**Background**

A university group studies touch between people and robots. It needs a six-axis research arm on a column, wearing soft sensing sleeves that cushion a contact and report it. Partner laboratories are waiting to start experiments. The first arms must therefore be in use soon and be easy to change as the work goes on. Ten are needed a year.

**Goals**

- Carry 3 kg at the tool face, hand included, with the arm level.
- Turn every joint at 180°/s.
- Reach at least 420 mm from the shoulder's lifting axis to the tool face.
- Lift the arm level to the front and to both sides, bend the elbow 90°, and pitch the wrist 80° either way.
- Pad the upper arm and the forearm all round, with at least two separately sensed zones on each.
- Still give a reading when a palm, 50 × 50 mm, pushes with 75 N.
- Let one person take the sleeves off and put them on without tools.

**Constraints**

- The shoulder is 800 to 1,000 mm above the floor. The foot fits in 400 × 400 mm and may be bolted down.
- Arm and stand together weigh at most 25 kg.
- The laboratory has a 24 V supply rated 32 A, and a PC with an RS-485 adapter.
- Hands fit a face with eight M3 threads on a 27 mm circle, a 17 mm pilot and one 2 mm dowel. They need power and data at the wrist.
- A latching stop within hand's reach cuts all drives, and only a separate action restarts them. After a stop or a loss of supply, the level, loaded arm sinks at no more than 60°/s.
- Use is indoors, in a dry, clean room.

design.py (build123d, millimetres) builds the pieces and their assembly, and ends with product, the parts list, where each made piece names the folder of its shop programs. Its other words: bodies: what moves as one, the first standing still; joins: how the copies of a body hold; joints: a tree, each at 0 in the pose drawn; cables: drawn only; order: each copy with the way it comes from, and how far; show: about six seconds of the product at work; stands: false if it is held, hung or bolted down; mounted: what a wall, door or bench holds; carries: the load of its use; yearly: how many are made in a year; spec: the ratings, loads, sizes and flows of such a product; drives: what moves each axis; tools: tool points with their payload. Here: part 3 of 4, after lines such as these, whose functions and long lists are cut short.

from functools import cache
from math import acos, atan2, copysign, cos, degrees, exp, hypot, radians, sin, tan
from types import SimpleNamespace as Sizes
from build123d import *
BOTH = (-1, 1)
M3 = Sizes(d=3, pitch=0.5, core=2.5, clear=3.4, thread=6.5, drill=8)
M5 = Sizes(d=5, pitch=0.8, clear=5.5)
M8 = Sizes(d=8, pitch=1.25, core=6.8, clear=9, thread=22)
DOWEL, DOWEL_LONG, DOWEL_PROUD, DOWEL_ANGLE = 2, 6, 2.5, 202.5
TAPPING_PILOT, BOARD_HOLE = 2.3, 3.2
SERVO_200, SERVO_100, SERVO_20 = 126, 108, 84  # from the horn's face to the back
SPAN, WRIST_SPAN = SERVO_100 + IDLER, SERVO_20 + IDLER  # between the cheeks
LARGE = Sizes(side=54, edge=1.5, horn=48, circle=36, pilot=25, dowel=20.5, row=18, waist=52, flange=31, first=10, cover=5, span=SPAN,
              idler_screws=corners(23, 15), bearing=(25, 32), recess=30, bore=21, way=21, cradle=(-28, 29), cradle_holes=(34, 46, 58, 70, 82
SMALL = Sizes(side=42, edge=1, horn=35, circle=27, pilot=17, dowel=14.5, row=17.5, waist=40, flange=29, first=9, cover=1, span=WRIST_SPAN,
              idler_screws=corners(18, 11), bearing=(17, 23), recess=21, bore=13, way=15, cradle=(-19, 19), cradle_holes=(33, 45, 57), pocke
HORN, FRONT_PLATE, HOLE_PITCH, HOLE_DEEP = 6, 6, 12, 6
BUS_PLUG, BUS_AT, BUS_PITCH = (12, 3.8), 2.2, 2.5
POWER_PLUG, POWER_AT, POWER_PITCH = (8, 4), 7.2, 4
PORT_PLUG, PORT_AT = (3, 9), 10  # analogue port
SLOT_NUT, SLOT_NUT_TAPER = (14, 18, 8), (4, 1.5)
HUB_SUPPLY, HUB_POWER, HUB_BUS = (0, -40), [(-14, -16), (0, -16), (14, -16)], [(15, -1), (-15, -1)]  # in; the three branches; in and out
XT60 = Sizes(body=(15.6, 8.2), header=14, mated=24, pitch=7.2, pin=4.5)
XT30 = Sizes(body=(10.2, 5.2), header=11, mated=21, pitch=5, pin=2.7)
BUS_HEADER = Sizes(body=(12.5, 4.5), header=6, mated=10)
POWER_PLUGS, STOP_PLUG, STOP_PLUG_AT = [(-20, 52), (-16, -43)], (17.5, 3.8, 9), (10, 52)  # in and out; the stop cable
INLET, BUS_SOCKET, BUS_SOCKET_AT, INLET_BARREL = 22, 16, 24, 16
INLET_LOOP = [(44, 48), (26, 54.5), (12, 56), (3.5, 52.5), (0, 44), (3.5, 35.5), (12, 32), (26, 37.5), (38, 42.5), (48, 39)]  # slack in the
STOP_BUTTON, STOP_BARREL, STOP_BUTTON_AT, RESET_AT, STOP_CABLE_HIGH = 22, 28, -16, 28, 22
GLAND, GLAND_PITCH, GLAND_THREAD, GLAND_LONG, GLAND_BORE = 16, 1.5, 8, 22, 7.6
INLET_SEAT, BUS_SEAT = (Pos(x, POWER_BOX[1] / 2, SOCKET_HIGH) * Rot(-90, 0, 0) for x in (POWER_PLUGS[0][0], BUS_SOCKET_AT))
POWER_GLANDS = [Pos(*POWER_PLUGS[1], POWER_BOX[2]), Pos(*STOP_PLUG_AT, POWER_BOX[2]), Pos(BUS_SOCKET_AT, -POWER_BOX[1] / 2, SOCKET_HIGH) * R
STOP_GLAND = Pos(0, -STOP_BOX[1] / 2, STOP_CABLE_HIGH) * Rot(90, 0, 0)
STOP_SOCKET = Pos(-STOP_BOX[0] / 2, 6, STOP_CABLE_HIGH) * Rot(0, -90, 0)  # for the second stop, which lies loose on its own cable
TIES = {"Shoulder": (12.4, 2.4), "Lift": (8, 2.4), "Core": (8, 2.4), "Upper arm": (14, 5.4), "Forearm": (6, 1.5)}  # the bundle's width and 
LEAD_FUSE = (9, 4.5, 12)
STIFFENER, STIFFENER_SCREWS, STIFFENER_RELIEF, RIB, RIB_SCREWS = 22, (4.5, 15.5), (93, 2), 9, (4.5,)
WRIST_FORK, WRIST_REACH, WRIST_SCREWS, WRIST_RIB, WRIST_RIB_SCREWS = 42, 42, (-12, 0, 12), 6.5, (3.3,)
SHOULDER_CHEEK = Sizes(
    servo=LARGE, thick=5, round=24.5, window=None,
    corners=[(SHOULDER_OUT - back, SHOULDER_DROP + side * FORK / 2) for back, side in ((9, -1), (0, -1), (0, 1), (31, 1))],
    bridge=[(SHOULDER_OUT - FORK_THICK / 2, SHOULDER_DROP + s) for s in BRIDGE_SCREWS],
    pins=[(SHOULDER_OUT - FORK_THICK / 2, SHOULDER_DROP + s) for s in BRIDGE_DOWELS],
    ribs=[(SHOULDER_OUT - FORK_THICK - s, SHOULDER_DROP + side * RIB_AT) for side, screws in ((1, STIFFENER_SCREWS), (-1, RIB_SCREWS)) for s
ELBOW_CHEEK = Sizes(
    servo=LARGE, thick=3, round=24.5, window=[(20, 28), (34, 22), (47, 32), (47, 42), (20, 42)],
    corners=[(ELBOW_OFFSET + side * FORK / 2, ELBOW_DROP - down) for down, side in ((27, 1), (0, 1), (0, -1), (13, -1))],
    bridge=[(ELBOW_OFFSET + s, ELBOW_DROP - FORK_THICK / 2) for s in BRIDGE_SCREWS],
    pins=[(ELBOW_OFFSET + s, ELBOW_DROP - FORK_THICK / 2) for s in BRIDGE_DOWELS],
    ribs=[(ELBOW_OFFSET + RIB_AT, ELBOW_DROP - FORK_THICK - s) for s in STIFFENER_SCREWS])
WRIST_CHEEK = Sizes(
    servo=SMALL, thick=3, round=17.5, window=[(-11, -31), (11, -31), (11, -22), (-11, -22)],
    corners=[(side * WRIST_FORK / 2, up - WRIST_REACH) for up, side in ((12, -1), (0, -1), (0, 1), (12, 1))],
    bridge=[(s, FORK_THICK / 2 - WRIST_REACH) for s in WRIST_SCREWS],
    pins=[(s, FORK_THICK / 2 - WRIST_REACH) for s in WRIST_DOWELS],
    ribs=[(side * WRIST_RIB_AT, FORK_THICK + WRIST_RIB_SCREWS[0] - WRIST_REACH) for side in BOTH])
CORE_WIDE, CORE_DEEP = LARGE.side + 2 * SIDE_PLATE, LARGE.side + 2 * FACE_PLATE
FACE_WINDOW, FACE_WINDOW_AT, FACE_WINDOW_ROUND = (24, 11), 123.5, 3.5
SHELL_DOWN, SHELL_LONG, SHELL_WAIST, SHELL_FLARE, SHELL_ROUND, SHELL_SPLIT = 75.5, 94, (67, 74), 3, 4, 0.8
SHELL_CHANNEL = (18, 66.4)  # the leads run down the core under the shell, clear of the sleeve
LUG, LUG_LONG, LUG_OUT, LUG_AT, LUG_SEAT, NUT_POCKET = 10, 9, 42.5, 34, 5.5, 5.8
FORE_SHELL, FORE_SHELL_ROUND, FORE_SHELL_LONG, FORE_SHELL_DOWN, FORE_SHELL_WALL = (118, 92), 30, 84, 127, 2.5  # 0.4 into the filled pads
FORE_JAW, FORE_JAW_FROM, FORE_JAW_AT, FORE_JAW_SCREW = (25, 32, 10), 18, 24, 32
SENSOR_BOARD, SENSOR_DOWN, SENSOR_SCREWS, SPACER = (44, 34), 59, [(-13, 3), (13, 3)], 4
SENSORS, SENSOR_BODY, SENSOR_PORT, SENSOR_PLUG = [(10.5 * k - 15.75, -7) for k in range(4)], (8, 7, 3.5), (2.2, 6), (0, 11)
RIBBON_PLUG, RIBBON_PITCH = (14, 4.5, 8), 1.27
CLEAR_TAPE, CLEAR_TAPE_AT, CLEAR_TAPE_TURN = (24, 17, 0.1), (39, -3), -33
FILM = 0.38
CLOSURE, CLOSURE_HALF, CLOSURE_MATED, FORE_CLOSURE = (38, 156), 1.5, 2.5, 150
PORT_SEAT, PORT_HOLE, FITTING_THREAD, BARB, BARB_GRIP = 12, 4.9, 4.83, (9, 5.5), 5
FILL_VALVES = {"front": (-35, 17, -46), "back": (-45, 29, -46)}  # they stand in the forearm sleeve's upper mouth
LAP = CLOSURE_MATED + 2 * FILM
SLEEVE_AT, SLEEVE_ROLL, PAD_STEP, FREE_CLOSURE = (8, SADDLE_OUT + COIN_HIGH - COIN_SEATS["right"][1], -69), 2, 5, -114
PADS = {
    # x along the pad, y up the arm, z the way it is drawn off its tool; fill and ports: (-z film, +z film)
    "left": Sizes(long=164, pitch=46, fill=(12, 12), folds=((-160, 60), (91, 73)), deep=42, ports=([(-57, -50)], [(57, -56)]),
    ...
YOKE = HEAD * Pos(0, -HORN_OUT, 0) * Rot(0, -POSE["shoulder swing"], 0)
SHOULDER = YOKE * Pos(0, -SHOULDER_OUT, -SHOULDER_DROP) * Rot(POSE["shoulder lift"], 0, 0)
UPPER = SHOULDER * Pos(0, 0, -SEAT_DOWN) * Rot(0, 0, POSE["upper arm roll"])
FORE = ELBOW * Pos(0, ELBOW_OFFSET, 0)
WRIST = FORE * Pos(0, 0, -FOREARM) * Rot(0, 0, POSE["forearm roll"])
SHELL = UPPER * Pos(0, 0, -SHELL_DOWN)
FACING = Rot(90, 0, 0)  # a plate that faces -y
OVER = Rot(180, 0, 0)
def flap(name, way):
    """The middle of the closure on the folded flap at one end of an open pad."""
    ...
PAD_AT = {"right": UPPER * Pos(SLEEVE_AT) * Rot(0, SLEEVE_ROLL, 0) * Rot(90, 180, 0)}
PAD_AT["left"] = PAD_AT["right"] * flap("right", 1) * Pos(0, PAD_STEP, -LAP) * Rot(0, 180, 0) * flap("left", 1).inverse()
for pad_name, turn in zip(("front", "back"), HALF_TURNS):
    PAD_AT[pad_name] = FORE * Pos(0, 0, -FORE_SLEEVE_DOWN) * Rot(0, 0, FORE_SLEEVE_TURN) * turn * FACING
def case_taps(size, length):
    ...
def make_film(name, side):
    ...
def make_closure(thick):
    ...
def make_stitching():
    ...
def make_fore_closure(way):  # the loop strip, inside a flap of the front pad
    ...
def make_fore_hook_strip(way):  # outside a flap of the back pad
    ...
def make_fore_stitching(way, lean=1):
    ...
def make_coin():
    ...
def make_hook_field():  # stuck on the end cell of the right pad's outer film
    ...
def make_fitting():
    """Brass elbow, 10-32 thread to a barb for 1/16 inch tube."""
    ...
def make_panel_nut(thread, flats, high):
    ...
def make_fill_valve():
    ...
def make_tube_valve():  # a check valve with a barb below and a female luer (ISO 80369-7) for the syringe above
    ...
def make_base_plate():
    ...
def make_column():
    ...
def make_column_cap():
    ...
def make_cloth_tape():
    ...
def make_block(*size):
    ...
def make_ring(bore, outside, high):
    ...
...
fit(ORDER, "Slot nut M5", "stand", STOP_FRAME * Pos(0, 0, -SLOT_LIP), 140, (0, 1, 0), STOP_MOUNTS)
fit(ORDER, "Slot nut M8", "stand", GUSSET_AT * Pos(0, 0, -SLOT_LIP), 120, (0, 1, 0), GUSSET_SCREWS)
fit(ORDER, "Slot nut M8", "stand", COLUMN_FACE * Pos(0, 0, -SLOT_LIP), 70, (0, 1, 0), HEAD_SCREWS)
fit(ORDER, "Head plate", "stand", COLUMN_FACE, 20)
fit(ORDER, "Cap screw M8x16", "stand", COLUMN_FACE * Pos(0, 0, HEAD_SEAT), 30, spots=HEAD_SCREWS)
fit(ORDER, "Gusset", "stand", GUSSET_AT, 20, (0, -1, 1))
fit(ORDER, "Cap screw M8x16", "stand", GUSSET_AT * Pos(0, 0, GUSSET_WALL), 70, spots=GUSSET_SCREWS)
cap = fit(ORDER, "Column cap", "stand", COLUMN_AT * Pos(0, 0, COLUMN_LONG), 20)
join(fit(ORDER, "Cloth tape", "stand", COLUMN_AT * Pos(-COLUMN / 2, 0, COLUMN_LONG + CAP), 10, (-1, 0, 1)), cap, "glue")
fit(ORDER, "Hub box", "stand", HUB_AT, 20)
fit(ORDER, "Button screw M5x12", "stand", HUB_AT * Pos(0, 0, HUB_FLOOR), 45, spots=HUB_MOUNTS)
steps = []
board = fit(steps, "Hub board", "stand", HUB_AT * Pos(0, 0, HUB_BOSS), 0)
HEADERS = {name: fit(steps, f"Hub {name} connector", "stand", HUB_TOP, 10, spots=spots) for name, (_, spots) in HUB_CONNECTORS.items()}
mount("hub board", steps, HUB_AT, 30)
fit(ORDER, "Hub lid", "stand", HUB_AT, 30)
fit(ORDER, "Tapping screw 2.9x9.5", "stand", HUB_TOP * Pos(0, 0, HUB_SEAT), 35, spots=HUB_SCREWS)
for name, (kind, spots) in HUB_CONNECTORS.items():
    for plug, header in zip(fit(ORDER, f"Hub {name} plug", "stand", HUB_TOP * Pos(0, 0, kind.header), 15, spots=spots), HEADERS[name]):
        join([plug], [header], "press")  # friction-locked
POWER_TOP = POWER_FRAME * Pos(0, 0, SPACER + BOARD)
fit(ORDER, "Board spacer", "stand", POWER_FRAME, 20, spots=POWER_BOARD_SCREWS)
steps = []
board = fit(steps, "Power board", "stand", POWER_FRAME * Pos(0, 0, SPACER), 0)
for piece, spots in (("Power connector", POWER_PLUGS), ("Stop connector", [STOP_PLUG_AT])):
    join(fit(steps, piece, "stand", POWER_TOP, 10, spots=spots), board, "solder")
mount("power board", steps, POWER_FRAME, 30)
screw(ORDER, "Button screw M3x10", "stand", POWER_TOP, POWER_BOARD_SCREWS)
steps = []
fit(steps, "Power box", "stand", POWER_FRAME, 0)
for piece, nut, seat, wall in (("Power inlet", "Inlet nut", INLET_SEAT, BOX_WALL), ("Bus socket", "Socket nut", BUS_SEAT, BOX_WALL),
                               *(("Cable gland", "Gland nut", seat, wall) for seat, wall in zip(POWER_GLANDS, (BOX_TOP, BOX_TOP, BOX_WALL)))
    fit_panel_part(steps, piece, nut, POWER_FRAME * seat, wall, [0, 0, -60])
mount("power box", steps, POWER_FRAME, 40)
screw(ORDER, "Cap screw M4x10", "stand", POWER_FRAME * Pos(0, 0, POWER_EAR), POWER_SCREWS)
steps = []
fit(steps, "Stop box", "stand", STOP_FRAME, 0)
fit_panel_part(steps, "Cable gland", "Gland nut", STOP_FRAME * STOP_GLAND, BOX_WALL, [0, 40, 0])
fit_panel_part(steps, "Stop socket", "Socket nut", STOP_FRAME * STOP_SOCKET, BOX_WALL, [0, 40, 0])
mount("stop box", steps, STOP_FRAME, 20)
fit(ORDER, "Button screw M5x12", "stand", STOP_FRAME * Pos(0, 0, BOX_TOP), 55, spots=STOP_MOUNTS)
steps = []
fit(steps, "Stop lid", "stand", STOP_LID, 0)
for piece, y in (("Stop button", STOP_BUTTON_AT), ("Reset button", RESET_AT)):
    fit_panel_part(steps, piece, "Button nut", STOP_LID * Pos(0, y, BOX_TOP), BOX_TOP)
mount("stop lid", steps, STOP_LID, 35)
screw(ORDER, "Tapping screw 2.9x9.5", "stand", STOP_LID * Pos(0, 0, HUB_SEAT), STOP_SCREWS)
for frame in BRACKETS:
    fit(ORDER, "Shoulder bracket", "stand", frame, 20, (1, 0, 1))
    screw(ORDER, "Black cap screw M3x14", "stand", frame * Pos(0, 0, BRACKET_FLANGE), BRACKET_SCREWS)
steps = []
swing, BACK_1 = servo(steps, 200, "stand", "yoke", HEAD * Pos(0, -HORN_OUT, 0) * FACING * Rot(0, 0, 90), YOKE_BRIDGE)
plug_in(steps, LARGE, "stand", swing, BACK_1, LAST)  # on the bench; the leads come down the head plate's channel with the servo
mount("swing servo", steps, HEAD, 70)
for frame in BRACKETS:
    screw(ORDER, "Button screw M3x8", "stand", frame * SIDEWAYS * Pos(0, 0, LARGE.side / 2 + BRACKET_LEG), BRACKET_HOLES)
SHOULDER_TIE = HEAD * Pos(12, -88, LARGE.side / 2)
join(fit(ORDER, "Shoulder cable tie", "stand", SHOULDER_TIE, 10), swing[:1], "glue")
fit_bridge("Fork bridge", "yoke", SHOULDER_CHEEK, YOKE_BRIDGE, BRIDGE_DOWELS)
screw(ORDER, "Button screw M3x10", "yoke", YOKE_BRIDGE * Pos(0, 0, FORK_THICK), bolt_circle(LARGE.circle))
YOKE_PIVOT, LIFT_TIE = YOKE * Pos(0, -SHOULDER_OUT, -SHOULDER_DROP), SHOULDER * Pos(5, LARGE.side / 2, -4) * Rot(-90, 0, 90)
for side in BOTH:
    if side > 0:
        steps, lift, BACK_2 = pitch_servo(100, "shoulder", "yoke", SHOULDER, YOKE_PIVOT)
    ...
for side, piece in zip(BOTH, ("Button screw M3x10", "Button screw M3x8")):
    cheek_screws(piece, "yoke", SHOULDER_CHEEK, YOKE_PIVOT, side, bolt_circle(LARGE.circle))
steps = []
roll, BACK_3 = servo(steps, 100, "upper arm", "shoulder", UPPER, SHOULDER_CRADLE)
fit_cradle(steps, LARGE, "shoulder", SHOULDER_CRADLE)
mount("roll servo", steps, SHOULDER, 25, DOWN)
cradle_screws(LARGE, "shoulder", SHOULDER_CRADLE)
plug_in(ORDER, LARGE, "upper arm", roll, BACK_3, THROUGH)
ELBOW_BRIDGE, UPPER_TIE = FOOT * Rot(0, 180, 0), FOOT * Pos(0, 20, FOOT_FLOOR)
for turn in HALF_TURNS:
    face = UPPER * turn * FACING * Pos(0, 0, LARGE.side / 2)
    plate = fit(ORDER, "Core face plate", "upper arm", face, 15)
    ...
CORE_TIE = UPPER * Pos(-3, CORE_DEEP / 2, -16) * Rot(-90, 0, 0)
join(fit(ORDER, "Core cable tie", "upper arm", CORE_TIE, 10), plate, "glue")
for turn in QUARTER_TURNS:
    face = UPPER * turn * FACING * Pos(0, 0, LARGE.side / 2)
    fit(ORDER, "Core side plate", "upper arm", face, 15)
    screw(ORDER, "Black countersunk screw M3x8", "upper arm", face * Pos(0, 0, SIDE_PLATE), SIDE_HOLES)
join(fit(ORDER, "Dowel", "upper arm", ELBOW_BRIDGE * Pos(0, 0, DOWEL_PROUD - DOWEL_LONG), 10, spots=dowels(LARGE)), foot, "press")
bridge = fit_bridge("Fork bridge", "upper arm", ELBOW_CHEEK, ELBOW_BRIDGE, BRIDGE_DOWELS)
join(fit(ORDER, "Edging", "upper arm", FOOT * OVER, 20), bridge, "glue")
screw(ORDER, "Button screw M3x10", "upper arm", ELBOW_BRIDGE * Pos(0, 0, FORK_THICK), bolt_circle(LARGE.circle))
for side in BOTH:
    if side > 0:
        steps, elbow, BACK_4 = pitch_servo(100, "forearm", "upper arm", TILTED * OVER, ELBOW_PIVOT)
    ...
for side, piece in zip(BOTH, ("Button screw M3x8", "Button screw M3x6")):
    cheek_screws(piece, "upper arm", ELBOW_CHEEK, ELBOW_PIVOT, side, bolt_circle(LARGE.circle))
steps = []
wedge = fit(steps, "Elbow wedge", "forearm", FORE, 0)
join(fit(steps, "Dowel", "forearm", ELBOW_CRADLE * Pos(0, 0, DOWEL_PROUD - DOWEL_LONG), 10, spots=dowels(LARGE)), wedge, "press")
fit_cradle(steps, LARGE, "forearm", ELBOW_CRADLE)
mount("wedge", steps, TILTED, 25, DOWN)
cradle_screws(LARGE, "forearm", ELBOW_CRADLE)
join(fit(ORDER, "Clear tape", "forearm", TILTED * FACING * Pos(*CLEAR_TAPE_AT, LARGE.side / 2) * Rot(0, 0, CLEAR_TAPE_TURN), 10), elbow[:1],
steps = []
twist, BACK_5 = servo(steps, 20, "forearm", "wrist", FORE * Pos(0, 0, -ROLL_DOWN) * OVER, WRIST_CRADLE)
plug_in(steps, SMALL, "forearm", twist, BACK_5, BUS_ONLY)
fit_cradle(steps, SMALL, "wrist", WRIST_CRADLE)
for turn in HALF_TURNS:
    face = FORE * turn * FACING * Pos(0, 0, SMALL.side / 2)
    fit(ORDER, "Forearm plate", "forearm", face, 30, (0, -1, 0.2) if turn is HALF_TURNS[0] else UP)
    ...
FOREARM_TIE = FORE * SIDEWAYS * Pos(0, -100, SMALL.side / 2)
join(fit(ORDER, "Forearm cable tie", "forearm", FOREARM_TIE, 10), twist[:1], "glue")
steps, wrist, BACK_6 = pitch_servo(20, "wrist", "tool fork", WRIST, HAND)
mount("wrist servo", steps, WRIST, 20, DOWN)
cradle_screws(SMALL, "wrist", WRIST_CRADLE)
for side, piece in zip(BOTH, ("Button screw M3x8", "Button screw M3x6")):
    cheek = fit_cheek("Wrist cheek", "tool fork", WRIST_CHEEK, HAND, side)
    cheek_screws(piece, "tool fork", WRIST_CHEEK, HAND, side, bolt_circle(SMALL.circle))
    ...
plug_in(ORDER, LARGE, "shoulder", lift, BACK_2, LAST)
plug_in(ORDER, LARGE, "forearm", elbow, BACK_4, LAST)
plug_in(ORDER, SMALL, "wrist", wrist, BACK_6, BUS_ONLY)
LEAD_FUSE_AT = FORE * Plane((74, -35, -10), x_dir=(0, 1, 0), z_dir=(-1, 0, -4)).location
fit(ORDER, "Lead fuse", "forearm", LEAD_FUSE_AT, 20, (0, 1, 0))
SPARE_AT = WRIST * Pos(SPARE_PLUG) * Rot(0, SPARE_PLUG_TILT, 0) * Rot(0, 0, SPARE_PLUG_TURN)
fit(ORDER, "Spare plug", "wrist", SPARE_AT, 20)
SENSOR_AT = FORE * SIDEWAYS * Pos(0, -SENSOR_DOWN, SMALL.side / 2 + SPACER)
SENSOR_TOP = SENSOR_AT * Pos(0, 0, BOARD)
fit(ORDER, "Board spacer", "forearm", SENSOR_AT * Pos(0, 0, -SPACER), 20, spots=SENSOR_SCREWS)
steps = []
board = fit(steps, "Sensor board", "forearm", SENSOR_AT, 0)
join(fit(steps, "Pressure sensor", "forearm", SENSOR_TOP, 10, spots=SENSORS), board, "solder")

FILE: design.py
join(fit(steps, "Ribbon connector", "forearm", SENSOR_TOP, 10, spots=[SENSOR_PLUG]), board, "solder")
mount("sensor board", steps, SENSOR_AT, 50)
screw(ORDER, "Button screw M3x10", "forearm", SENSOR_TOP, SENSOR_SCREWS)

# the shells and the sleeves
upper_shell = fit_shell("Upper shell half", "upper arm", SHELL, [(-LUG_OUT, k * LUG_AT) for k in BOTH], saddle=True)
fore_shell = fit_shell("Forearm shell half", "forearm", FORE * Pos(0, 0, -FORE_SHELL_DOWN), [(-FORE_JAW_SCREW, k * FORE_JAW_AT) for k in BOTH])
FILMS, BARBS = {}, {}
VALVES = {name: FORE * Pos(spot) for name, spot in FILL_VALVES.items()}
for frame in VALVES.values():
    fit(ORDER, "Tube valve", "forearm", frame, 20, (-1, 1, 0))
# Each closure is a hook strip sewn to one pad and a loop strip sewn to the other, on the bench; they peel apart.
# The forearm's closures draw its two filled pads onto the shell and its coins.
for name, barbs in (("back", [(-1, 0, 0), (1, 0, 0)]), ("front", [(1, 0, 0), (-1, 0, 0)])):
    coins = fit_coins("Forearm sleeve tape", name, "forearm")
    steps, FILMS[name], BARBS[name] = build_pad(name, "forearm", barbs)
    strip, seam, side = ("closure", "stitching", 1) if name == "front" else ("hook strip", "back stitching", -1)
    for way, flank in zip(BOTH, ("Left", "Right")):
        join(fit(steps, f"{flank} forearm {strip}", "forearm", PAD_AT["front"], 10, (-side * way, 0, 0)), FILMS[name][-side], "sew")
        join(fit(steps, f"{flank} forearm {seam}", "forearm", PAD_AT["front"], 10, (side * way, 0, 0)), FILMS[name][side], "sew")
    mount(f"{name} pad", steps, PAD_AT[name], 100)
    for coin, half in zip(coins, fore_shell[::-side]):
        join([coin], [half, *FILMS[name][-1]], "glue")
coins = fit_coins("Upper sleeve tape", "right", "upper arm")
steps, FILMS["right"], BARBS["right"] = build_pad("right", "upper arm", [(-1, 0, 0)])
free, joint = (PAD_AT["right"] * flap("right", way) for way in BOTH)
join(fit(steps, "Hook strip", "upper arm", free * Pos(0, 0, FILM), 10), FILMS["right"][1], "sew")
join(fit(steps, "Stitching", "upper arm", free * Pos(0, 0, -FILM) * Rot(0, 180, 0), 10), FILMS["right"][-1], "sew")
join(fit(steps, "Hook field", "upper arm", PAD_AT["right"], 10), FILMS["right"][1], "glue")
hooks = fit(steps, "Joint closure", "upper arm", joint * Pos(0, 0, -FILM) * Rot(0, 180, 0), 10)
join(hooks, FILMS["right"][-1], "sew")
join(fit(steps, "Stitching", "upper arm", joint * Pos(0, 0, FILM), 10), FILMS["right"][1], "sew")
mount("right pad", steps, PAD_AT["right"], 50)
join(coins, upper_shell[2:] + FILMS["right"][-1], "glue")
steps, FILMS["left"], BARBS["left"] = build_pad("left", "upper arm", [(0, -1, 0)])
strip_at = PAD_AT["left"] * Pos(FREE_CLOSURE, 0, FILM)
strip = fit(steps, "Loop strip", "upper arm", strip_at, 10)
join(strip, FILMS["left"][1], "sew")
join(fit(steps, "Stitching", "upper arm", strip_at * Pos(0, 0, CLOSURE_HALF), 10), strip, "sew")
join(fit(steps, "Stitching", "upper arm", PAD_AT["left"] * flap("left", 1) * Pos(0, -PAD_STEP, FILM), 10), FILMS["left"][1], "sew")
loops = fit(steps, "Joint loop strip", "upper arm", joint * Pos(0, 0, FILM - LAP), 10)
join(loops, FILMS["left"][-1], "sew")
mount("left pad", steps, PAD_AT["left"] * flap("left", 1), 80, (-1, 0, 0))
join(hooks, loops, "linked")


# ================================================================ leads and air tubes
CABLES = []
X, Y, Z = (1, 0, 0), (0, 1, 0), (0, 0, 1)
# Each lead joins like ways of its two plugs; its colours run from way 1. Power: 1 ground, 2 +24 V. Bus: 1 ground, 2 +24 V, 3 data +, 4 data -.
# Ribbon, as the analogue port of a Dynamixel PRO servo: 1 ground (the red edge), 2 +3.3 V, 3 to 6 the signals.
TRUNK = Sizes(d=3.6, pitch=3.7, colours=("black plastic", "#c0201e plastic"))  # 4 mm2

POWER = Sizes(d=2.2, pitch=2.3, colours=TRUNK.colours)  # 1.5 mm2, thin-walled
BUS = Sizes(d=1.3, pitch=1.5, colours=("black plastic",) * 4)  # 0.35 mm2
PAIR = Sizes(d=1.3, pitch=1.5, colours=("black plastic",) * 2)
STOP_CABLE = Sizes(d=5.5, pitch=0, colours=("#6a6c70 plastic",))  # six cores of 0.35 mm2
RIBBON = Sizes(d=1.2, pitch=RIBBON_PITCH, colours=("#b0405a plastic",) + ("#b9bac0 plastic",) * 5)
HOST = Sizes(d=4, pitch=0, colours=("#e4e2d8 plastic",))
TUBE = Sizes(d=3.175, pitch=0, colours=("clear",))  # 1/8 inch
FRAMES = {"stand": Pos(), "yoke": YOKE, "shoulder": SHOULDER, "upper arm": UPPER, "forearm": FORE, "wrist": WRIST}


def via(body, across, *points):
    """Points of a lead in its link's frame, and the way in which its wires lie side by side there."""
    frame = FRAMES[body]
    return [Sizes(body=body, at=(frame * Pos(point)).position, across=Vector(heading(frame, across)), way=None, pitch=None, twist=0) for point in points]


def twisted(stations, hand=1):
    """Half a turn of a lead along a free stretch, which brings each wire to its own way of the far plug."""
    for k, station in enumerate(stations, 1):
        station.twist = hand * 180 * k / (len(stations) + 1)
    return stations


def end(body, frame, spot, pitch=None, across=X, straight=0):
    """Where a lead leaves its plug or barb, along the frame's z axis; the plug's ways count up along across."""
    return [Sizes(body=body, at=(frame * Pos(spot) * Pos(0, 0, out)).position, across=Vector(heading(frame, across)), way=Vector(heading(frame, UP)), pitch=None if out else pitch, twist=0)
            for out in sorted({0, straight})]


def gripped(body, frame, spot, across, start, stop):
    """A straight stretch through a gland or a tie, along the frame's z axis."""
    return end(body, frame, (*spot, start), None, across, stop - start)


def bus_end(body, back, side, straight=0, ways=4):
    """A data pair takes the last two of a bus plug's four ways."""
    return end(body, back, ((4 - ways) * BUS_PITCH / 2, side * BUS_AT, 0), BUS_PITCH, straight=straight)


def power_end(body, back, side, straight=0):
    return end(body, back, (0, side * POWER_AT, 0), POWER_PITCH, straight=straight)


def over_yoke(tie, out):
    """The way of a lead from the shoulder's tie, in a loop beside the swing servo and over the yoke; out moves it outward."""
    return (gripped("stand", SHOULDER_TIE * FACING, (tie, 4.2), X, -3, 3)
            + via("stand", X, (19 + out, -109, 934), (42 + out, -119 + out / 2, 926), (50 + out, -122, 900), (50 + out, -139, 874), (50 + out, -158, 890), (40 + out, -163 + out / 3, 920))
            + via("yoke", (1, 1, 0), (33 + out, -3 + out, 30.2)) + via("yoke", Y, (61 + out, -12 + out, 29.8), (78 + out, -25 + out / 2, 11 - out / 2)))


def down_core(x):
    """A straight stretch in the upper shell's channel, down to the face plate's window."""
    return gripped("upper arm", UPPER * OVER, (x, -(CORE_DEEP + SHELL_CHANNEL[1]) / 4), X, SHELL_DOWN - SHELL_LONG / 2, FACE_WINDOW_AT - FACE_WINDOW[1] / 2)


def lead(kind, first, middle, last):
    for station in last:
        station.way = -station.way
    stations, wires, before = first + middle + last[::-1], [[] for _ in kind.colours], None
    for k, here in enumerate(stations):
        if here.way is None:
            come, go = here.at - stations[k - 1].at, stations[k + 1].at - here.at
            here.way = (come.normalized() * go.length + go.normalized() * come.length).normalized()
        across = (here.across - here.way * here.across.dot(here.way)).normalized() if len(wires) > 1 else Vector()
        across = across.rotate(Axis((0, 0, 0), here.way), here.twist)
        if k:
            across *= copysign(1, across.dot(before - (stations[k - 1].way + here.way) * before.dot(here.way) / (1 + stations[k - 1].way.dot(here.way))))
        before = across
        for n, wire in enumerate(wires):
            at = here.at + across * (n - (len(wires) - 1) / 2) * (here.pitch or kind.pitch)
            wire.append([here.body, [round(v, 2) for v in at], [round(v, 3) for v in here.way]])
    CABLES.extend({"d": kind.d, "finish": colour, "through": wire} for colour, wire in zip(kind.colours, wires))


# from the power box through its glands and up the column, to the hub and the stop box
TRUNK_GLAND, STOP_CABLE_GLAND, HOST_GLAND = (POWER_FRAME * seat for seat in POWER_GLANDS)
lead(TRUNK, end("stand", POWER_FRAME * INLET_SEAT * OVER, (0, 0, INLET_BARREL), XT60.pitch),
     via("stand", X, *[(POWER_FRAME * Pos(POWER_PLUGS[0][0], y, z)).position for y, z in INLET_LOOP]),
     end("stand", POWER_TOP, (*POWER_PLUGS[0], XT60.mated), XT60.pitch))
lead(TRUNK, end("stand", POWER_TOP, (*POWER_PLUGS[1], XT60.mated), XT60.pitch),
     gripped("stand", TRUNK_GLAND, (0, 0), X, -10, 25) + via("stand", (1, 1, 0), (74, -25, 140)) + twisted(via("stand", Y, (48, 9, 205), (45, 12, 300), (47, 0, 380), (56, -20, 443)), -1)
     + via("stand", X, (73, -20, 480), (96, -20, 523), (125, -20, 587), (129, -20, 630)) + via("stand", Y, (122, -14, 664), (104, -3, 692)),
     end("stand", HUB_TOP, (*HUB_SUPPLY, XT60.mated), XT60.pitch))
lead(HOST, end("stand", POWER_FRAME * BUS_SEAT * OVER, (0, 0, INLET_BARREL)),
     gripped("stand", HOST_GLAND, (0, 0), X, -12, 25)
     + via("stand", X, (122, -140, 42), (90, -146, 18), (50, -120, 14), (12, -78, 17), (-18, -56, 44), (-42, -42, 130), (-42, -21, 248), (-42, 1, 300), (-42, 13, 356), (-42, 17, 408),
           (-42, 29, 447), (-42, 37, 493), (-41, 39, 543), (-25, 44, 590), (30, 44, 640), (76, 38, 685), (97, 22, 722)),
     end("stand", HUB_TOP, (*HUB_BUS[0], BUS_HEADER.mated), straight=10))
CONTACTS = STOP_FRAME * Pos(0, 0, STOP_CABLE_HIGH)
lead(STOP_CABLE, end("stand", POWER_TOP, (*STOP_PLUG_AT, STOP_PLUG[2])),
     gripped("stand", STOP_CABLE_GLAND, (0, 0), X, -10, 25) + via("stand", X, (104, 46, 165), (62, 54, 270), (42, 54, 420), (39, 57, 660))
     + gripped("stand", STOP_FRAME * STOP_GLAND * OVER, (0, 0), X, -25, 10),
     end("stand", CONTACTS * Pos(0, STOP_BUTTON_AT, 0) * FACING, (0, 0, STOP_BUTTON / 2)))
lead(PAIR, end("stand", CONTACTS * Pos(0, STOP_BUTTON_AT, 0) * FACING * OVER, (0, 0, STOP_BUTTON / 2)), [], end("stand", CONTACTS * Pos(0, RESET_AT, 0) * FACING, (0, 0, STOP_BUTTON / 2)))
lead(BUS, end("stand", STOP_FRAME * STOP_SOCKET * OVER, (0, 0, INLET_BARREL)), [],
     end("stand", CONTACTS * Pos(0, STOP_BUTTON_AT, 0) * Rot(0, 0, -65) * Rot(0, -90, 0), (0, 0, STOP_BUTTON / 2)))

# from the hub over the column's top, through the head plate's channel to the first servo
BRANCHES = [end("stand", HUB_TOP, (*spot, XT30.mated), XT30.pitch) for spot in HUB_POWER[::-1]]
lead(POWER, BRANCHES[0],
     twisted(via("stand", Y, (94, 11, 735), (78, 6, 785), (54, 2, 860))) + via("stand", Y, (49, 0, 925), (33, -12, 941))
     + via("stand", (1, -1, 0), (2, -36, 940)) + via("stand", Y, (-POWER_AT, -47.5, 925), (-POWER_AT, -47.5, 908)),
     power_end("stand", BACK_1, -1))
lead(PAIR, end("stand", HUB_TOP, (HUB_BUS[1][0] + BUS_PITCH, HUB_BUS[1][1], BUS_HEADER.mated), BUS_PITCH),
     twisted(via("stand", Y, (78, -10, 746), (71, -6, 790), (52, -4, 860))) + via("stand", Y, (47, -7, 924), (35, -19, 940))
     + via("stand", (1, -1, 0), (11, -37, 939.5)) + via("stand", Y, (BUS_AT, -48, 925), (BUS_AT, -48, 910)),
     bus_end("stand", BACK_1, 1, ways=2))

# over the first servo and the yoke to the idler of the second; the loop beside the servo lets the yoke turn
lead(POWER, BRANCHES[1],
     via("stand", Y, (94, -2, 735), (78, -11, 785), (54, -14, 860), (48, -22, 917)) + via("stand", (1, -1, 0), (35, -43, 938.5)) + via("stand", X, (13, -66, 934))
     + over_yoke(-3.8, 0) + via("yoke", Y, (82, -44, -18), (75, -52, -36)),
     power_end("shoulder", BACK_2, -1, 14))
lead(PAIR, bus_end("stand", BACK_1, -1, ways=2),
     via("stand", Y, (-BUS_AT, -48, 910), (-BUS_AT, -48, 922)) + via("stand", (1, 1, 0), (3, -54, 930)) + via("stand", X, (15, -68, 930))
     + over_yoke(4.6, 10) + via("yoke", Y, (92, -44, -22), (80, -57, -37)),
     bus_end("shoulder", BACK_2, -1, 14, 2))

# The loop that lets the upper arm roll hangs free between two ties, above the sleeve; from there the leads lie in the shell's channel
lead(POWER, BRANCHES[2],
     via("stand", Y, (94, -15, 735), (78, -17, 785), (54, -20, 860), (50, -28, 914)) + via("stand", (1, -1, 0), (39, -48, 936)) + via("stand", X, (18, -68, 935))
     + over_yoke(0.8, 5) + via("yoke", Y, (88, -40, -16)) + via("shoulder", Y, (84, 0, 7)) + via("shoulder", (0, 1, 1), (77, -14, -6), (71, -22, -17))
     + via("shoulder", Z, (60, -20, -32), (48, -2, -35), (42, 22, -32), (33, 34, -17)) + gripped("shoulder", LIFT_TIE * FACING * OVER, (-1.6, -4.2), X, -8, 3)
     + via("shoulder", (0, 1, 1), (-12, 34, -9)) + via("shoulder", Y, (-17, 39, -24), (-6, 41, -37)) + via("shoulder", (1, 1, 0), (15, 33, -38))
     + gripped("upper arm", CORE_TIE * FACING * OVER, (1.6, -4.2), X, -3, 6) + down_core(-1.5)
     + gripped("upper arm", UPPER_TIE * FACING, (-2.4, 4.3), X, -3, 1),
     power_end("upper arm", BACK_3, -1, 7))
lead(PAIR, bus_end("shoulder", BACK_2, 1, 12, 2),
     via("shoulder", (0, 1, 1), (73, -9, 3), (77, -21, -2), (72, -28, -13)) + via("shoulder", Z, (59, -26, -29), (46, -16, -30), (43, 2, -30), (38, 24, -29), (29, 37, -13))
     + gripped("shoulder", LIFT_TIE * FACING * OVER, (2.4, -4.2), X, -8, 3)
     + via("shoulder", (0, 1, 1), (-15, 35, -6)) + via("shoulder", Y, (-21, 42, -24), (-8, 45, -38)) + via("shoulder", (1, 1, 0), (16, 37, -38))
     + gripped("upper arm", CORE_TIE * FACING * OVER, (-2.4, -4.2), X, -3, 6) + down_core(-5.5)
     + gripped("upper arm", UPPER_TIE * FACING, (-5.2, 6.1), X, -3, 2),
     bus_end("upper arm", BACK_3, -1, 7, 2))

# through the elbow's bridge and cheek to the idler of the fourth servo; the ribbon goes on to the sensor board
lead(POWER, power_end("upper arm", BACK_3, 1, 7),
     via("upper arm", X, (2.2, 2, -125.2)) + gripped("upper arm", UPPER_TIE * FACING * OVER, (3.3, -4.3), X, -7, 7) + via("upper arm", Z, (12, 37, -127.4), (30, 34, -128)) + via("upper arm", X, (35, 14, -128))
     + via("upper arm", Y, (29.8, 1, -141), (37, 2, -155), (59, 4, -160), (73, -4, -170), (81, -19, -181)) + via("forearm", Z, (77, -33, -1)),
     power_end("forearm", BACK_4, -1, 12))
lead(BUS, bus_end("upper arm", BACK_3, 1, 9),
     via("upper arm", X, (2, 5, -123.6)) + gripped("upper arm", UPPER_TIE * FACING * OVER, (3.4, -6.1), X, -2, 4) + via("upper arm", Z, (12, 41, -129), (33, 38, -132)) + via("upper arm", X, (37, 18, -131))
     + via("upper arm", Y, (29.8, 6.8, -141.5), (37, 8, -156), (59, 10, -159.5)) + twisted(via("upper arm", Y, (76, 5, -171), (91, -7, -186)) + via("forearm", Y, (88, -17, -7), (74, -25, -8))),
     bus_end("forearm", BACK_4, 1, 12))
lead(RIBBON, end("upper arm", BACK_3, (PORT_AT, 0, 0), 1.25, (0, -1, 0), 3),
     via("upper arm", (1, 1, 0), (8, 4, -120)) + gripped("upper arm", UPPER_TIE * FACING * OVER, (2.8, -7.5), X, -2, 4) + via("upper arm", (3, 0, 1), (8, 33, -125.6)) + via("upper arm", Z, (27, 34, -127.5)) + via("upper arm", X, (36, 10, -126))
     + via("upper arm", Y, (31, -4.5, -134), (29.8, -6, -143), (41, -5, -153), (60, -4, -154)) + via("upper arm", (0, 1, 1), (77, -4, -160), (90, -3, -177), (91, -3, -198))
     + via("forearm", (1, 1, 0), (72, 10, -17)) + via("forearm", Y, (52, 2, -42)),
     end("forearm", SENSOR_TOP, (*SENSOR_PLUG, RIBBON_PLUG[2]), 2, (-1, 0, 0)))

# round the wrist and on to the spare plug
lead(BUS, bus_end("forearm", BACK_4, -1, 12), [], end("forearm", LEAD_FUSE_AT * OVER, (0, 0, 0)))
lead(BUS, end("forearm", LEAD_FUSE_AT, (0, 0, LEAD_FUSE[2])),
     twisted(via("forearm", Y, (55, -27, -42), (40, -26, -62), (32, -20, -80))) + via("forearm", Z, (20, -8, -81)),
     bus_end("forearm", BACK_5, -1))
lead(BUS, bus_end("forearm", BACK_5, 1),
     via("forearm", Y, (9, 2, -80), (22, 0, -83)) + gripped("forearm", FOREARM_TIE * FACING, (0, 3.75), X, -3, 3)
     + via("forearm", Y, (34, -3, -122), (44, -12, -130), (48, -8, -146), (36, 10, -158)) + via("wrist", Y, (39, 0, 28), (49, 1, 21), (58, 2, 9)),
     bus_end("wrist", BACK_6, -1, 12))
lead(BUS, bus_end("wrist", BACK_6, 1, 11),
     via("wrist", (1, 2, 0), (56, -5, -8), (60, -8, -21), (64, -8, -32), (73, -8, -38), (81, -6, -32), (76, -3, -24), (63, 1, -22))
     + via("wrist", Z, (49, 4, -26), (41, -4, -27), (47, -12, -25)) + via("wrist", (0, 1, 2), (62, -13, -21), (77, -12, -25)),
     end("wrist", SPARE_AT * OVER, (0, 0, 0), BUS_PITCH))

# a tube from each chamber to its sensor
WAYS = {
    "right": via("upper arm", X, (49, 36, -131), (66, 15, -140), (71, -14, -150), (71, -38, -168), (68, -48, -191)) + via("forearm", X, (63, -38, -28), (56, -24, -52)),
    "front": via("forearm", X, (50, -24, -72)),
    "left": via("upper arm", X, (-100, -11, -140), (-84, 0, -151), (-70, 20, -162), (-57, 35, -171), (-34, 50, -176), (-5, 58, -180)) + via("forearm", X, (26, 42, 12), (40, 24, -18), (54, 12, -52)),
    "back": via("forearm", X, (47.5, 31, -70))}
for (name, way), spot in zip(WAYS.items(), SENSORS):
    lead(TUBE, end("forearm" if name in ("front", "back") else "upper arm", BARBS[name][0], (0, 0, -BARB_GRIP), straight=BARB_GRIP), way,
         end("forearm", SENSOR_TOP, (*spot, SENSOR_BODY[2] + SENSOR_PORT[1] - BARB_GRIP), straight=BARB_GRIP))

# and one from each forearm chamber up to its fill valve
for name, way in (("front", [(-42, -30, -74), (-46, -10, -74), (-39, 10, -70)]), ("back", [])):
    lead(TUBE, end("forearm", BARBS[name][1], (0, 0, -BARB_GRIP), straight=BARB_GRIP), via("forearm", X, *way), end("forearm", VALVES[name] * OVER, (0, 0, 0), straight=BARB_GRIP))


# ================================================================ pieces
BLACK, BARE, BRIGHT, FILM_LOOK = "black anodised", "aluminium", "stainless steel", "#dcded0 plastic"
ALLOY, FORK_ALLOY = "aluminium 6061-T6", "aluminium 7075-T6"  # the forks take the drives' peak torque through their edge screws


def made(piece, material, finish, **more):
    return {piece: {"folder": piece.lower().replace(" ", "_"), "material": material, "finish": finish, **more}}


def bought(piece, name, material, finish, grams, **more):
    return {piece: {"bought": name, "material": material, "finish": finish, "grams": grams, **more}}


def threads(holes, d, pitch, deep, male=False):
    return [{"male": male, "d": d, "pitch": pitch, "from": list(mouth), "to": list(Vector(mouth) + Vector(way) * deep)} for mouth, way in holes]


def servo_pieces(watts, name, case_grams, horn_grams):
    size, length = SERVOS[watts]
    return (bought(f"Servo case {watts} W", name, "aluminium", BLACK, case_grams, threads=threads(case_taps(size, length), M3.d, M3.pitch, HOLE_DEEP))
            | bought(f"Servo horn {watts} W", name, "steel", "blackened steel", horn_grams, threads=threads(horn_taps(size), M3.d, M3.pitch, HORN)))


SERVO_NAMES = {200: "smart servo actuator 24 V 200 W 44 Nm, brushless motor, cycloidal reducer 502:1, absolute and incremental encoders, driver, RS-485",
               100: "smart servo actuator 24 V 100 W 25 Nm, brushless motor, cycloidal reducer 502:1, absolute and incremental encoders, driver, RS-485",
               20: "smart servo actuator 24 V 20 W 5 Nm, brushless motor, cycloidal reducer 304:1, absolute and incremental encoders, driver, RS-485"}
INWARD, OUTWARD = [((0, 0, 0), DOWN)], [((0, 0, 0), UP)]
STANDARDS = {"Button": "ISO7380", "Cap": "ISO4762", "Countersunk": "ISO10642", "Tapping": "TAPPING"}
PIECES = {}
for piece in dict.fromkeys(name.rpartition("-")[0] for name, _, _ in COPIES if " screw " in name):
    *black, head, _, size = piece.split()
    PIECES[piece] = {"bought": f"{STANDARDS[head.title()]} {size}", "finish": "blackened steel" if black else BRIGHT}
for piece in ("Fork bridge", "Fork stiffener", "Shoulder rib", "Shoulder cheek", "Elbow cheek", "Wrist cheek", "Wrist bridge", "Wrist rib"):
    PIECES |= made(piece, FORK_ALLOY, BLACK)
for piece in ("Large idler plate", "Small idler plate", "Large cradle", "Small cradle", "Core face plate", "Core side plate", "Core foot", "Elbow wedge", "Forearm plate"):
    PIECES |= made(piece, ALLOY, BLACK)
for name in PADS:
    PIECES |= made(f"{name.title()} pad inner film", "PVC", FILM_LOOK, flexible=True) | made(f"{name.title()} pad outer film", "PVC", FILM_LOOK, flexible=True)
for flank in ("Left", "Right"):
    PIECES |= (bought(f"{flank} forearm closure", "loop tape 38 mm", "fabric", "black fabric", 2.5)
               | bought(f"{flank} forearm hook strip", "hook tape 38 mm", "fabric", "black fabric", 2.5)
               | bought(f"{flank} forearm stitching", "polyester sewing thread", "fabric", "white fabric", 0.2)
               | bought(f"{flank} forearm back stitching", "polyester sewing thread", "fabric", "white fabric", 0.2))
for watts in (200, 100):
    PIECES |= bought(f"Servo lamp {watts} W", SERVO_NAMES[watts], "PC", "white plastic", 0.1)
for place in ("Upper", "Forearm"):
    PIECES |= bought(f"{place} sleeve tape", "self-adhesive hook-and-loop coin 13 mm, mated pair", "fabric", "white fabric", 0.2)
for place in TIES:
    PIECES |= bought(f"{place} cable tie", "self-adhesive mount 13 x 13 with cable tie 2.5 mm", "PA6", "black plastic", 0.6)
for kind, name, grams in (("Large", "ball bearing 6705-2RS C3 25x32x4", 3.5), ("Small", "ball bearing 6703-2RS C3 17x23x4", 2)):
    PIECES |= (made(f"{kind} idler disc", "free-cutting steel 11SMnPb30", "blackened steel")
               | bought(f"{kind} bearing outer ring", name, "steel", "steel", grams) | bought(f"{kind} bearing inner ring", name, "steel", "steel", grams))
PIECES |= (
    made("Base plate", "mild steel S235", "black paint")
    | made("Column", "aluminium 6063-T6", BLACK)
    | made("Head plate", ALLOY, BARE)
    | made("Shoulder bracket", ALLOY, BARE)
    | made("Upper shell half", "PA12", "#4a515a plastic")
    | made("Forearm shell half", "PA12", "#4a515a plastic")
    | made("Hub box", "PA12", "#e2e2d2 plastic")
    | made("Hub lid", "PA12", "#e2e2d2 plastic")
    | made("Sleeve saddle", "PA12", "#4a515a plastic")
    | made("Stop box", "PA12", "#4a515a plastic")
    | made("Stop lid", "PA12", "yellow plastic")
    | made("Power box", "PA12", "#4a515a plastic")
    | made("Power board", "FR4", "green plastic")
    | made("Hub board", "FR4", "green plastic")
    | made("Sensor board", "FR4", "green plastic")
    | servo_pieces(200, SERVO_NAMES[200], 765, 90)
    | servo_pieces(100, SERVO_NAMES[100], 646, 90)
    | servo_pieces(20, SERVO_NAMES[20], 300, 40)
    | bought("Servo tie screw", SERVO_NAMES[100], "steel", BRIGHT, 0.5)
    | bought("Column cap", "end cap for 3 x 3 inch slotted profile", "ABS", "black plastic", 25)
    | bought("Gusset", "corner gusset for 3 x 3 inch slotted profile", "aluminium", BLACK, 290)
    | bought("Slot nut M8", "T-slot nut M8, slot 8", "steel", "zinc steel", 12, threads=threads(INWARD, M8.d, M8.pitch, SLOT_NUT[2]))
    | bought("Slot nut M5", "T-slot nut M5, slot 8", "steel", "zinc steel", 14, threads=threads(INWARD, M5.d, M5.pitch, SLOT_NUT[2]))
    | bought("Cloth tape", "cloth adhesive tape 25 mm", "fabric", "#2a2a2c fabric", 0.3)
    | bought("Clear tape", "clear adhesive tape 20 mm", "PET", "clear", 0.1)
    | bought("Bus plug", "keyed plug, 4 ways at 2.5 mm, 3 A", "PA6", "white plastic", 0.5)
    | bought("Spare plug", "keyed plug, 4 ways at 2.5 mm, 3 A, on the end of its lead", "PA6", "white plastic", 0.5)
    | bought("Power plug", "keyed power plug, 2 ways, 15 A", "PA6", "white plastic", 1)
    | bought("Port plug", "keyed plug, 6 ways at 1.25 mm", "PA6", "white plastic", 0.3)
    | bought("Hub supply connector", "keyed power header XT60, pins, 30 A, 60 A peak", "PA6", "#e6dfc8 plastic", 3.5)
    | bought("Hub supply plug", "keyed power plug XT60, sockets, 30 A, 60 A peak", "PA6", "#e6dfc8 plastic", 3.5)
    | bought("Hub power connector", "keyed power header XT30, sockets, 15 A, 30 A peak", "PA6", "#e6dfc8 plastic", 1)
    | bought("Hub power plug", "keyed power plug XT30, pins, 15 A, 30 A peak", "PA6", "#e6dfc8 plastic", 1)
    | bought("Hub bus connector", "keyed header, 4 ways at 2.5 mm, 3 A", "PA6", "white plastic", 0.5)
    | bought("Hub bus plug", "keyed plug, 4 ways at 2.5 mm, 3 A", "PA6", "white plastic", 0.5)
    | bought("Power connector", "keyed power header with plug XT60, 30 A, 60 A peak", "PA6", "yellow plastic", 7)
    | bought("Stop connector", "keyed header with plug, 6 ways at 2.5 mm, 3 A", "PA6", "white plastic", 1.2)
    | bought("Lead fuse", "in-line fuse 3 A, slow, 32 V, in its shrink sleeve on the lead", "PVC", "black plastic", 0.6)
    | bought("Ribbon connector", "keyed header with plug, 6 ways at 2 mm", "PA6", "white plastic", 1)
    | bought("Pressure sensor", "gauge pressure sensor ABPLANN005PGAA3, 34.5 kPa, analogue, 3.3 V, barb for 1/16 inch tube", "PPS", "black plastic", 0.5)
    | bought("Board spacer", "nylon spacer 3.2 x 6 x 4", "PA6", "white plastic", 0.1)
    | bought("Stop button", "latching emergency stop button 22 mm, 2 NC, 24 V 3 A", "PC", "red plastic", 35, threads=threads(INWARD, STOP_BUTTON, 1, STOP_BARREL, True))
    | bought("Reset button", "push button 22 mm, 1 NO, 24 V 10 A", "PC", "blue plastic", 25, threads=threads(INWARD, STOP_BUTTON, 1, STOP_BARREL, True))
    | bought("Button nut", "panel nut M22x1", "PA6", "black plastic", 2, threads=threads(OUTWARD, STOP_BUTTON, 1, 5))
    | bought("Power inlet", "keyed panel socket M22, 2 poles, 24 V 40 A", "brass", "nickel", 35, threads=threads(INWARD, INLET, 1, INLET_BARREL, True))
    | bought("Inlet nut", "panel nut M22x1", "brass", "nickel", 6, threads=threads(OUTWARD, INLET, 1, 3))
    | bought("Bus socket", "keyed panel socket M16, 4 poles, RS-485", "brass", "nickel", 18, threads=threads(INWARD, BUS_SOCKET, 1, INLET_BARREL, True))
    | bought("Stop socket", "keyed panel socket M16, 5 poles, 24 V 3 A", "brass", "nickel", 18, threads=threads(INWARD, BUS_SOCKET, 1, INLET_BARREL, True))
    | bought("Socket nut", "panel nut M16x1", "brass", "nickel", 3, threads=threads(OUTWARD, BUS_SOCKET, 1, 3))
    | bought("Cable gland", "cable gland M16, 4 to 8 mm", "PA6", "black plastic", 6, threads=threads(INWARD, GLAND, GLAND_PITCH, GLAND_THREAD, True))
    | bought("Gland nut", "lock nut M16x1.5", "PA6", "black plastic", 1.5, threads=threads(OUTWARD, GLAND, GLAND_PITCH, 5))
    | bought("Edging", "adhesive-lined edge grommet strip for 5 mm plate", "rubber EPDM", "black rubber", 0.3)
    | bought("Wrist edging", "adhesive-lined edge grommet strip for 3 mm plate", "rubber EPDM", "white rubber", 0.3)
    | bought("Tube valve", "luer check valve with barb for 1/16 inch tube", "PC", "clear", 0.8)
    | bought("Air fitting", "barbed elbow 10-32 to 1/16 inch tube", "brass", "brass", 3, threads=threads(INWARD, FITTING_THREAD, 0.794, 4.5, True))
    | bought("Fitting nut", "nylon nut 10-32", "PA6", "white plastic", 0.2, threads=threads(OUTWARD, FITTING_THREAD, 0.794, 3))
    | bought("Fill valve", "weld-in check valve for inflatables", "PVC", FILM_LOOK, 0.5)
    | bought("Hook strip", "hook tape 38 mm", "fabric", "black fabric", 2.5)
    | bought("Loop strip", "loop tape 38 mm", "fabric", "black fabric", 2.5)
    | bought("Joint closure", "hook tape 38 mm", "fabric", "black fabric", 2.5)
    | bought("Joint loop strip", "loop tape 38 mm", "fabric", "black fabric", 2.5)
    | bought("Hook field", "self-adhesive hook tape 25 mm", "fabric", "#dcded0 fabric", 1.2)
    | bought("Stitching", "polyester sewing thread", "fabric", "white fabric", 0.2)
    | {"Lock nut M3": {"bought": "ISO10511 M3", "finish": BRIGHT}, "Dowel": {"bought": f"ISO2338 {DOWEL}x{DOWEL_LONG}"}}
)


def laid(piece, shape):
    return [frame * shape for frame in places(piece)]


if __name__ == "__main__":
    assembly = Compound(children=[
        *laid("Base plate", make_base_plate()),  # Base plate
        *laid("Column", make_column()),  # Column
        *laid("Column cap", make_column_cap()),  # Column cap
        *laid("Cloth tape", make_cloth_tape()),  # Cloth tape
        *laid("Slot nut M8", make_slot_nut(M8)),  # Slot nut M8
        *laid("Slot nut M5", make_slot_nut(M5)),  # Slot nut M5
        *laid("Gusset", make_gusset()),  # Gusset
        *laid("Head plate", make_head_plate()),  # Head plate
        *laid("Shoulder bracket", make_shoulder_bracket()),  # Shoulder bracket
        *laid("Hub box", make_hub_box()),  # Hub box
        *laid("Hub lid", make_hub_lid()),  # Hub lid
        *laid("Hub board", make_hub_board()),  # Hub board
        *laid("Hub supply connector", make_header(XT60)),  # Hub supply connector
        *laid("Hub supply plug", make_header_plug(XT60)),  # Hub supply plug
        *laid("Hub power connector", make_header(XT30)),  # Hub power connector

        *laid("Hub power plug", make_header_plug(XT30)),  # Hub power plug
        *laid("Hub bus connector", make_header(BUS_HEADER)),  # Hub bus connector
        *laid("Hub bus plug", make_header_plug(BUS_HEADER)),  # Hub bus plug
        *laid("Power board", make_power_board()),  # Power board
        *laid("Power connector", make_block(*XT60.body, XT60.mated)),  # Power connector
        *laid("Stop connector", make_block(*STOP_PLUG)),  # Stop connector
        *laid("Power box", make_power_box()),  # Power box
        *laid("Stop box", make_stop_box()),  # Stop box
        *laid("Stop lid", make_stop_lid()),  # Stop lid
        *laid("Reset button", make_reset_button()),  # Reset button
        *laid("Stop button", make_stop_button()),  # Stop button
        *laid("Button nut", make_panel_nut(STOP_BUTTON, 27, 5)),  # Button nut
        *laid("Power inlet", make_panel_socket(INLET)),  # Power inlet
        *laid("Inlet nut", make_panel_nut(INLET, 27, 3)),  # Inlet nut
        *laid("Bus socket", make_panel_socket(BUS_SOCKET)),  # Bus socket
        *laid("Stop socket", make_panel_socket(BUS_SOCKET)),  # Stop socket
        *laid("Socket nut", make_panel_nut(BUS_SOCKET, 19, 3)),  # Socket nut
        *laid("Servo case 200 W", make_servo_case(LARGE, SERVO_200)),  # Servo case 200 W
        *laid("Servo horn 200 W", make_servo_horn(LARGE)),  # Servo horn 200 W
        *laid("Servo case 100 W", make_servo_case(LARGE, SERVO_100)),  # Servo case 100 W
        *laid("Servo horn 100 W", make_servo_horn(LARGE)),  # Servo horn 100 W
        *laid("Servo case 20 W", make_servo_case(SMALL, SERVO_20)),  # Servo case 20 W
        *laid("Servo horn 20 W", make_servo_horn(SMALL)),  # Servo horn 20 W
        *laid("Servo tie screw", make_tie_head()),  # Servo tie screw
        *laid("Servo lamp 200 W", make_servo_lamp()),  # Servo lamp 200 W
        *laid("Servo lamp 100 W", make_servo_lamp()),  # Servo lamp 100 W
        *laid("Bus plug", make_servo_plug(BUS_PLUG)),  # Bus plug
        *laid("Power plug", make_servo_plug(POWER_PLUG)),  # Power plug
        *laid("Port plug", make_servo_plug(PORT_PLUG)),  # Port plug
        *laid("Lead fuse", make_lead_fuse()),  # Lead fuse
        *laid("Spare plug", make_spare_plug()),  # Spare plug
        *laid("Large idler plate", make_idler_plate(LARGE)),  # Large idler plate
        *laid("Large idler disc", make_idler_disc(LARGE)),  # Large idler disc
        *laid("Large bearing inner ring", make_bearing_ring(LARGE.bearing[0], LARGE.bearing[0] + 2.2)),  # Large bearing inner ring
        *laid("Large bearing outer ring", make_bearing_ring(LARGE.bearing[0] + 2.3, LARGE.bearing[1])),  # Large bearing outer ring
        *laid("Large cradle", make_cradle(LARGE)),  # Large cradle
        *laid("Small idler plate", make_idler_plate(SMALL)),  # Small idler plate
        *laid("Small idler disc", make_idler_disc(SMALL)),  # Small idler disc
        *laid("Small bearing inner ring", make_bearing_ring(SMALL.bearing[0], SMALL.bearing[0] + 2.2)),  # Small bearing inner ring
        *laid("Small bearing outer ring", make_bearing_ring(SMALL.bearing[0] + 2.3, SMALL.bearing[1])),  # Small bearing outer ring
        *laid("Small cradle", make_cradle(SMALL)),  # Small cradle
        *laid("Fork bridge", make_fork_bridge()),  # Fork bridge
        *laid("Fork stiffener", make_rib(SPAN, STIFFENER, STIFFENER_SCREWS, STIFFENER_RELIEF)),  # Fork stiffener
        *laid("Shoulder rib", make_rib(SPAN, RIB, RIB_SCREWS)),  # Shoulder rib
        *laid("Shoulder cheek", make_cheek(SHOULDER_CHEEK)),  # Shoulder cheek
        *laid("Elbow cheek", make_cheek(ELBOW_CHEEK)),  # Elbow cheek
        *laid("Wrist cheek", make_cheek(WRIST_CHEEK)),  # Wrist cheek
        *laid("Wrist bridge", make_wrist_bridge()),  # Wrist bridge
        *laid("Wrist rib", make_rib(WRIST_SPAN, WRIST_RIB, WRIST_RIB_SCREWS)),  # Wrist rib
        *laid("Core face plate", make_face_plate()),  # Core face plate
        *laid("Core side plate", make_side_plate()),  # Core side plate
        *laid("Core foot", make_core_foot()),  # Core foot
        *laid("Upper shell half", make_upper_shell()),  # Upper shell half
        *laid("Sleeve saddle", make_saddle()),  # Sleeve saddle
        *laid("Elbow wedge", make_elbow_wedge()),  # Elbow wedge
        *laid("Forearm plate", make_forearm_plate()),  # Forearm plate
        *laid("Forearm shell half", make_forearm_shell()),  # Forearm shell half
        *laid("Clear tape", make_block(*CLEAR_TAPE)),  # Clear tape
        *laid("Sensor board", make_board(SENSOR_BOARD, SENSOR_SCREWS)),  # Sensor board
        *laid("Board spacer", make_ring(BOARD_HOLE, 6, SPACER)),  # Board spacer
        *laid("Pressure sensor", make_pressure_sensor()),  # Pressure sensor
        *laid("Ribbon connector", make_block(*RIBBON_PLUG)),  # Ribbon connector
        *laid("Left pad inner film", make_film("left", 1)),  # Left pad inner film
        *laid("Left pad outer film", make_film("left", -1)),  # Left pad outer film
        *laid("Right pad inner film", make_film("right", -1)),  # Right pad inner film
        *laid("Right pad outer film", make_film("right", 1)),  # Right pad outer film
        *laid("Front pad inner film", make_film("front", -1)),  # Front pad inner film
        *laid("Front pad outer film", make_film("front", 1)),  # Front pad outer film
        *laid("Back pad inner film", make_film("back", -1)),  # Back pad inner film
        *laid("Back pad outer film", make_film("back", 1)),  # Back pad outer film
        *laid("Shoulder cable tie", make_tie(*TIES["Shoulder"])),  # Shoulder cable tie
        *laid("Lift cable tie", make_tie(*TIES["Lift"])),  # Lift cable tie
        *laid("Core cable tie", make_tie(*TIES["Core"])),  # Core cable tie
        *laid("Upper arm cable tie", make_tie(*TIES["Upper arm"])),  # Upper arm cable tie
        *laid("Forearm cable tie", make_tie(*TIES["Forearm"])),  # Forearm cable tie
        *laid("Edging", make_edging()),  # Edging
        *laid("Wrist edging", make_wrist_edging()),  # Wrist edging
        *laid("Cable gland", make_gland()),  # Cable gland
        *laid("Gland nut", make_panel_nut(GLAND, 22, 5)),  # Gland nut
        *laid("Left forearm closure", make_fore_closure(-1)),  # Left forearm closure
        *laid("Left forearm stitching", make_fore_stitching(-1)),  # Left forearm stitching
        *laid("Left forearm hook strip", make_fore_hook_strip(-1)),  # Left forearm hook strip
        *laid("Left forearm back stitching", make_fore_stitching(-1, -1)),  # Left forearm back stitching
        *laid("Right forearm closure", make_fore_closure(1)),  # Right forearm closure
        *laid("Right forearm stitching", make_fore_stitching(1)),  # Right forearm stitching
        *laid("Right forearm hook strip", make_fore_hook_strip(1)),  # Right forearm hook strip
        *laid("Right forearm back stitching", make_fore_stitching(1, -1)),  # Right forearm back stitching
        *laid("Hook strip", make_closure(CLOSURE_HALF)),  # Hook strip
        *laid("Loop strip", make_closure(CLOSURE_HALF)),  # Loop strip
        *laid("Joint closure", make_closure(CLOSURE_MATED / 2)),  # Joint closure
        *laid("Joint loop strip", make_closure(CLOSURE_MATED / 2)),  # Joint loop strip
        *laid("Hook field", make_hook_field()),  # Hook field
        *laid("Stitching", make_stitching()),  # Stitching
        *laid("Upper sleeve tape", make_coin()),  # Upper sleeve tape
        *laid("Forearm sleeve tape", make_coin()),  # Forearm sleeve tape
        *laid("Air fitting", make_fitting()),  # Air fitting
        *laid("Fitting nut", make_panel_nut(FITTING_THREAD, 9, 3)),  # Fitting nut
        *laid("Fill valve", make_fill_valve()),  # Fill valve
        *laid("Tube valve", make_tube_valve()),  # Tube valve
        *laid("Dowel", make_dowel()),  # Dowel
        *laid("Lock nut M3", make_lock_nut()),  # Lock nut M3
        *laid("Black cap screw M2.5x10", make_screw("cap", 2.5, 10)),  # Black cap screw M2.5x10
        *laid("Black cap screw M3x10", make_screw("cap", 3, 10)),  # Black cap screw M3x10
        *laid("Black cap screw M3x14", make_screw("cap", 3, 14)),  # Black cap screw M3x14
        *laid("Black countersunk screw M3x8", make_screw("sunk", 3, 8)),  # Black countersunk screw M3x8
        *laid("Button screw M2.5x8", make_screw("button", 2.5, 8)),  # Button screw M2.5x8
        *laid("Button screw M3x10", make_screw("button", 3, 10)),  # Button screw M3x10
        *laid("Button screw M3x5", make_screw("button", 3, 5)),  # Button screw M3x5
        *laid("Button screw M3x6", make_screw("button", 3, 6)),  # Button screw M3x6
        *laid("Button screw M3x8", make_screw("button", 3, 8)),  # Button screw M3x8
        *laid("Button screw M5x12", make_screw("button", 5, 12)),  # Button screw M5x12
        *laid("Cap screw M3x16", make_screw("cap", 3, 16)),  # Cap screw M3x16
